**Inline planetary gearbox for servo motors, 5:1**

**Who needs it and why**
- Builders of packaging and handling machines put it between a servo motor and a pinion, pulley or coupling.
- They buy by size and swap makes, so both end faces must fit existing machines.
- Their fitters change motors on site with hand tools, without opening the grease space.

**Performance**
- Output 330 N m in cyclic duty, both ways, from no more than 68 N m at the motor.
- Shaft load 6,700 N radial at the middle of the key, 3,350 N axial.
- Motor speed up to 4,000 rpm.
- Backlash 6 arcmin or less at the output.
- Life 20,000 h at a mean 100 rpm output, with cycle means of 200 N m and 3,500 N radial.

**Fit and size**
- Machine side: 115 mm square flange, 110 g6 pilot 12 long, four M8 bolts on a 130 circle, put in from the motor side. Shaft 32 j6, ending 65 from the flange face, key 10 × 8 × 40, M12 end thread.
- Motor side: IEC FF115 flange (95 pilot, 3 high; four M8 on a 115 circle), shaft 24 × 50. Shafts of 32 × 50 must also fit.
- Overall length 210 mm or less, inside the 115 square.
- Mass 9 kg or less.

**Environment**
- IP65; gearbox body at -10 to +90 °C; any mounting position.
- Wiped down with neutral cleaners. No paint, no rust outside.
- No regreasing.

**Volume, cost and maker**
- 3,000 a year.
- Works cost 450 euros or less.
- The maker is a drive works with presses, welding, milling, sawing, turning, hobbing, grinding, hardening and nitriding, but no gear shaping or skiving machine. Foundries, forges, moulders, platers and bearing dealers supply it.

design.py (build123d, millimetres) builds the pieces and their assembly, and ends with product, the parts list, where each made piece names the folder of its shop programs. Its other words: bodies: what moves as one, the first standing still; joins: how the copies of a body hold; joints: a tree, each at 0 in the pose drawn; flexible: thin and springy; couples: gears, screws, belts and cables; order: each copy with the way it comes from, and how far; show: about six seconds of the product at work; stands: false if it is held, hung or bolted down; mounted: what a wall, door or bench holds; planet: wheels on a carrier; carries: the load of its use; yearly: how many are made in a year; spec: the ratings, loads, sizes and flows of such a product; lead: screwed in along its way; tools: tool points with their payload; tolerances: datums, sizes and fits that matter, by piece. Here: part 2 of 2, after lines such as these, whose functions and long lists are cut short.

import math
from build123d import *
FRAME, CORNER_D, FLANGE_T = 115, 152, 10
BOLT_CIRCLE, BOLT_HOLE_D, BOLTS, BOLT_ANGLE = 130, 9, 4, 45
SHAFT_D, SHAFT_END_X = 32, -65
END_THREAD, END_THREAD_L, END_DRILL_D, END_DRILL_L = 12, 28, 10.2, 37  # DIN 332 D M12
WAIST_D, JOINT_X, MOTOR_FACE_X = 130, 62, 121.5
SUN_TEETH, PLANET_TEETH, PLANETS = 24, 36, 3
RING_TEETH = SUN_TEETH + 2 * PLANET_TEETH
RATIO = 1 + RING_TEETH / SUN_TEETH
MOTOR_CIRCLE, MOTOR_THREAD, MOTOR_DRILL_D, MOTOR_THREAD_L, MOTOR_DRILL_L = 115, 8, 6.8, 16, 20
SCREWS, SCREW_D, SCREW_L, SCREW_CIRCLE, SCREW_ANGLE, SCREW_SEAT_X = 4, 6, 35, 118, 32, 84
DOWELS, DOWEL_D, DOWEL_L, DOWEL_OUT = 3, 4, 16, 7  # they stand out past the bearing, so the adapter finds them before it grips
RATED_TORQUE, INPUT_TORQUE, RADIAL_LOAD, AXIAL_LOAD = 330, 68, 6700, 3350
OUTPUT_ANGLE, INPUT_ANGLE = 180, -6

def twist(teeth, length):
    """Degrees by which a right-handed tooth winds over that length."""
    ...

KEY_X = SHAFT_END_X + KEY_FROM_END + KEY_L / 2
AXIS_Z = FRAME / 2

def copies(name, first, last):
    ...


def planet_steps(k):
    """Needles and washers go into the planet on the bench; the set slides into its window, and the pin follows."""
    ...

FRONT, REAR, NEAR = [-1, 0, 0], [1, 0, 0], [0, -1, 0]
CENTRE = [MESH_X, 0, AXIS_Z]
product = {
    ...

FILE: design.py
    "order": [
        {"put": ["Housing-1"]},
        {"group": "carrier set", "steps": [
            {"put": ["Carrier-1"]},
            {"put": ["Rear bearing inner-1", "Rear bearing outer-1"], "from": FRONT, "travel": 140},
            *[step for k in range(PLANETS) for step in planet_steps(k)]]},
        # The planets are felt into the ring, and are 13 deep in mesh before the rear bearing's outer ring is pressed home.
        {"put": ["@carrier set"], "from": REAR, "travel": 135, "lead": -360 / twist(RING_TEETH, 1), "at": CENTRE},
        {"put": ["Setting shim-1"], "from": FRONT, "travel": 90},
        # A ram bears on both rings, while housing and carrier stand on a stepped anvil, so no force passes the balls.
        {"put": ["Front bearing outer-1", "Front bearing inner-1", "Front bearing seal-1"], "from": FRONT, "travel": 90},
        {"put": ["Ring nut-1"], "from": FRONT, "travel": 65},
        {"group": "input set", "steps": [
            {"put": ["Input shaft-1"]},
            {"put": ["Input bearing inner-1", "Input bearing outer-1", *copies("Input bearing seal", 1, 2)], "from": REAR, "travel": 55},
            {"put": ["Hub shim-1"], "from": REAR, "travel": 40},
            {"put": ["Hub retaining ring-1"], "from": REAR, "travel": 40}]},
        # By hand all the way: nothing grips while the sun finds the planets.
        {"put": ["@input set"], "from": REAR, "travel": 70, "lead": 360 / twist(SUN_TEETH, 1), "at": CENTRE},
        {"put": ["Bore shim-1"], "from": REAR, "travel": 40},
        {"put": ["Bore retaining ring-1"], "from": REAR, "travel": 40},
        {"put": copies("Dowel", 1, DOWELS), "from": REAR, "travel": 40},
        {"put": ["O-ring-1"], "from": REAR, "travel": 65},
        # The gears' room takes 50 g of the gel grease. The sealed input bearing keeps it from the input seal: pack that seal's lips and cup.
        {"group": "adapter set", "steps": [
            {"put": ["Motor adapter-1"]},
            {"put": ["Input seal-1", "Input seal case-1", "Input seal spring-1"], "from": FRONT, "travel": 45}]},
        {"put": ["@adapter set"], "from": REAR, "travel": 65},
        {"put": copies("Body screw", 1, SCREWS), "from": REAR, "travel": 80},
        {"group": "collar set", "steps": [
            {"put": ["Clamp collar-1"]},
            {"put": ["Clamp screw-1"], "from": [0, -math.cos(math.radians(INPUT_ANGLE)), -math.sin(math.radians(INPUT_ANGLE))], "travel": 35}]},
        {"put": ["@collar set"], "from": REAR, "travel": 25},
        {"put": ["Reducing sleeve-1"], "from": REAR, "travel": 40},
        {"put": ["Access plug-1"], "from": NEAR, "travel": 15},
        # Its own seal shuts the front bearing off from the gears: pack it with 10 g of the gel grease, and grease the output seal's lips.
        {"put": ["Output seal-1", "Output seal case-1", "Output seal spring-1"], "from": FRONT, "travel": 65},
        {"put": ["Key-1"], "from": NEAR, "travel": 12},
    ],
    "show": [{"move": {"input": 360 * RATIO}, "seconds": 4, "steady": True}, {"move": {"input": 180 * RATIO}, "seconds": 2}],
    "tools": [{"on": "Carrier-1", "at": [KEY_X, 0, AXIS_Z], "payload_kg": round(RADIAL_LOAD / 9.81)}],  # the rated radial load, as a mass
    "stands": False,
    "mounted": ["Housing-1"],
    "carries": [{"on": ["Carrier-1"], "newtons": RADIAL_LOAD}],
    "spec": {
        "size": [MOTOR_FACE_X - SHAFT_END_X, FRAME, FRAME], "grams": 7800, "ip": 65,
        "mates": [["Housing-1", f"PCD {BOLT_CIRCLE}"], ["Motor adapter-1", f"PCD {MOTOR_CIRCLE}"], ["Carrier-1", f"M{END_THREAD}"]],
        "loads": [{"joint": "output", "newton_metres": RATED_TORQUE},
                  {"on": "Carrier-1", "newtons": RADIAL_LOAD, "way": [0, 0, -1], "at": [KEY_X, 0, AXIS_Z + SHAFT_D / 2]},
                  {"on": "Carrier-1", "newtons": AXIAL_LOAD, "way": REAR, "at": [SHAFT_END_X, 0, AXIS_Z]}],
        "work": [{"drive": "input", "by": "motor", "out": "output", "travel": 360 / RATIO, "newtons": 1000 * RATED_TORQUE,
                  "rated": 1000 * INPUT_TORQUE}]},
}
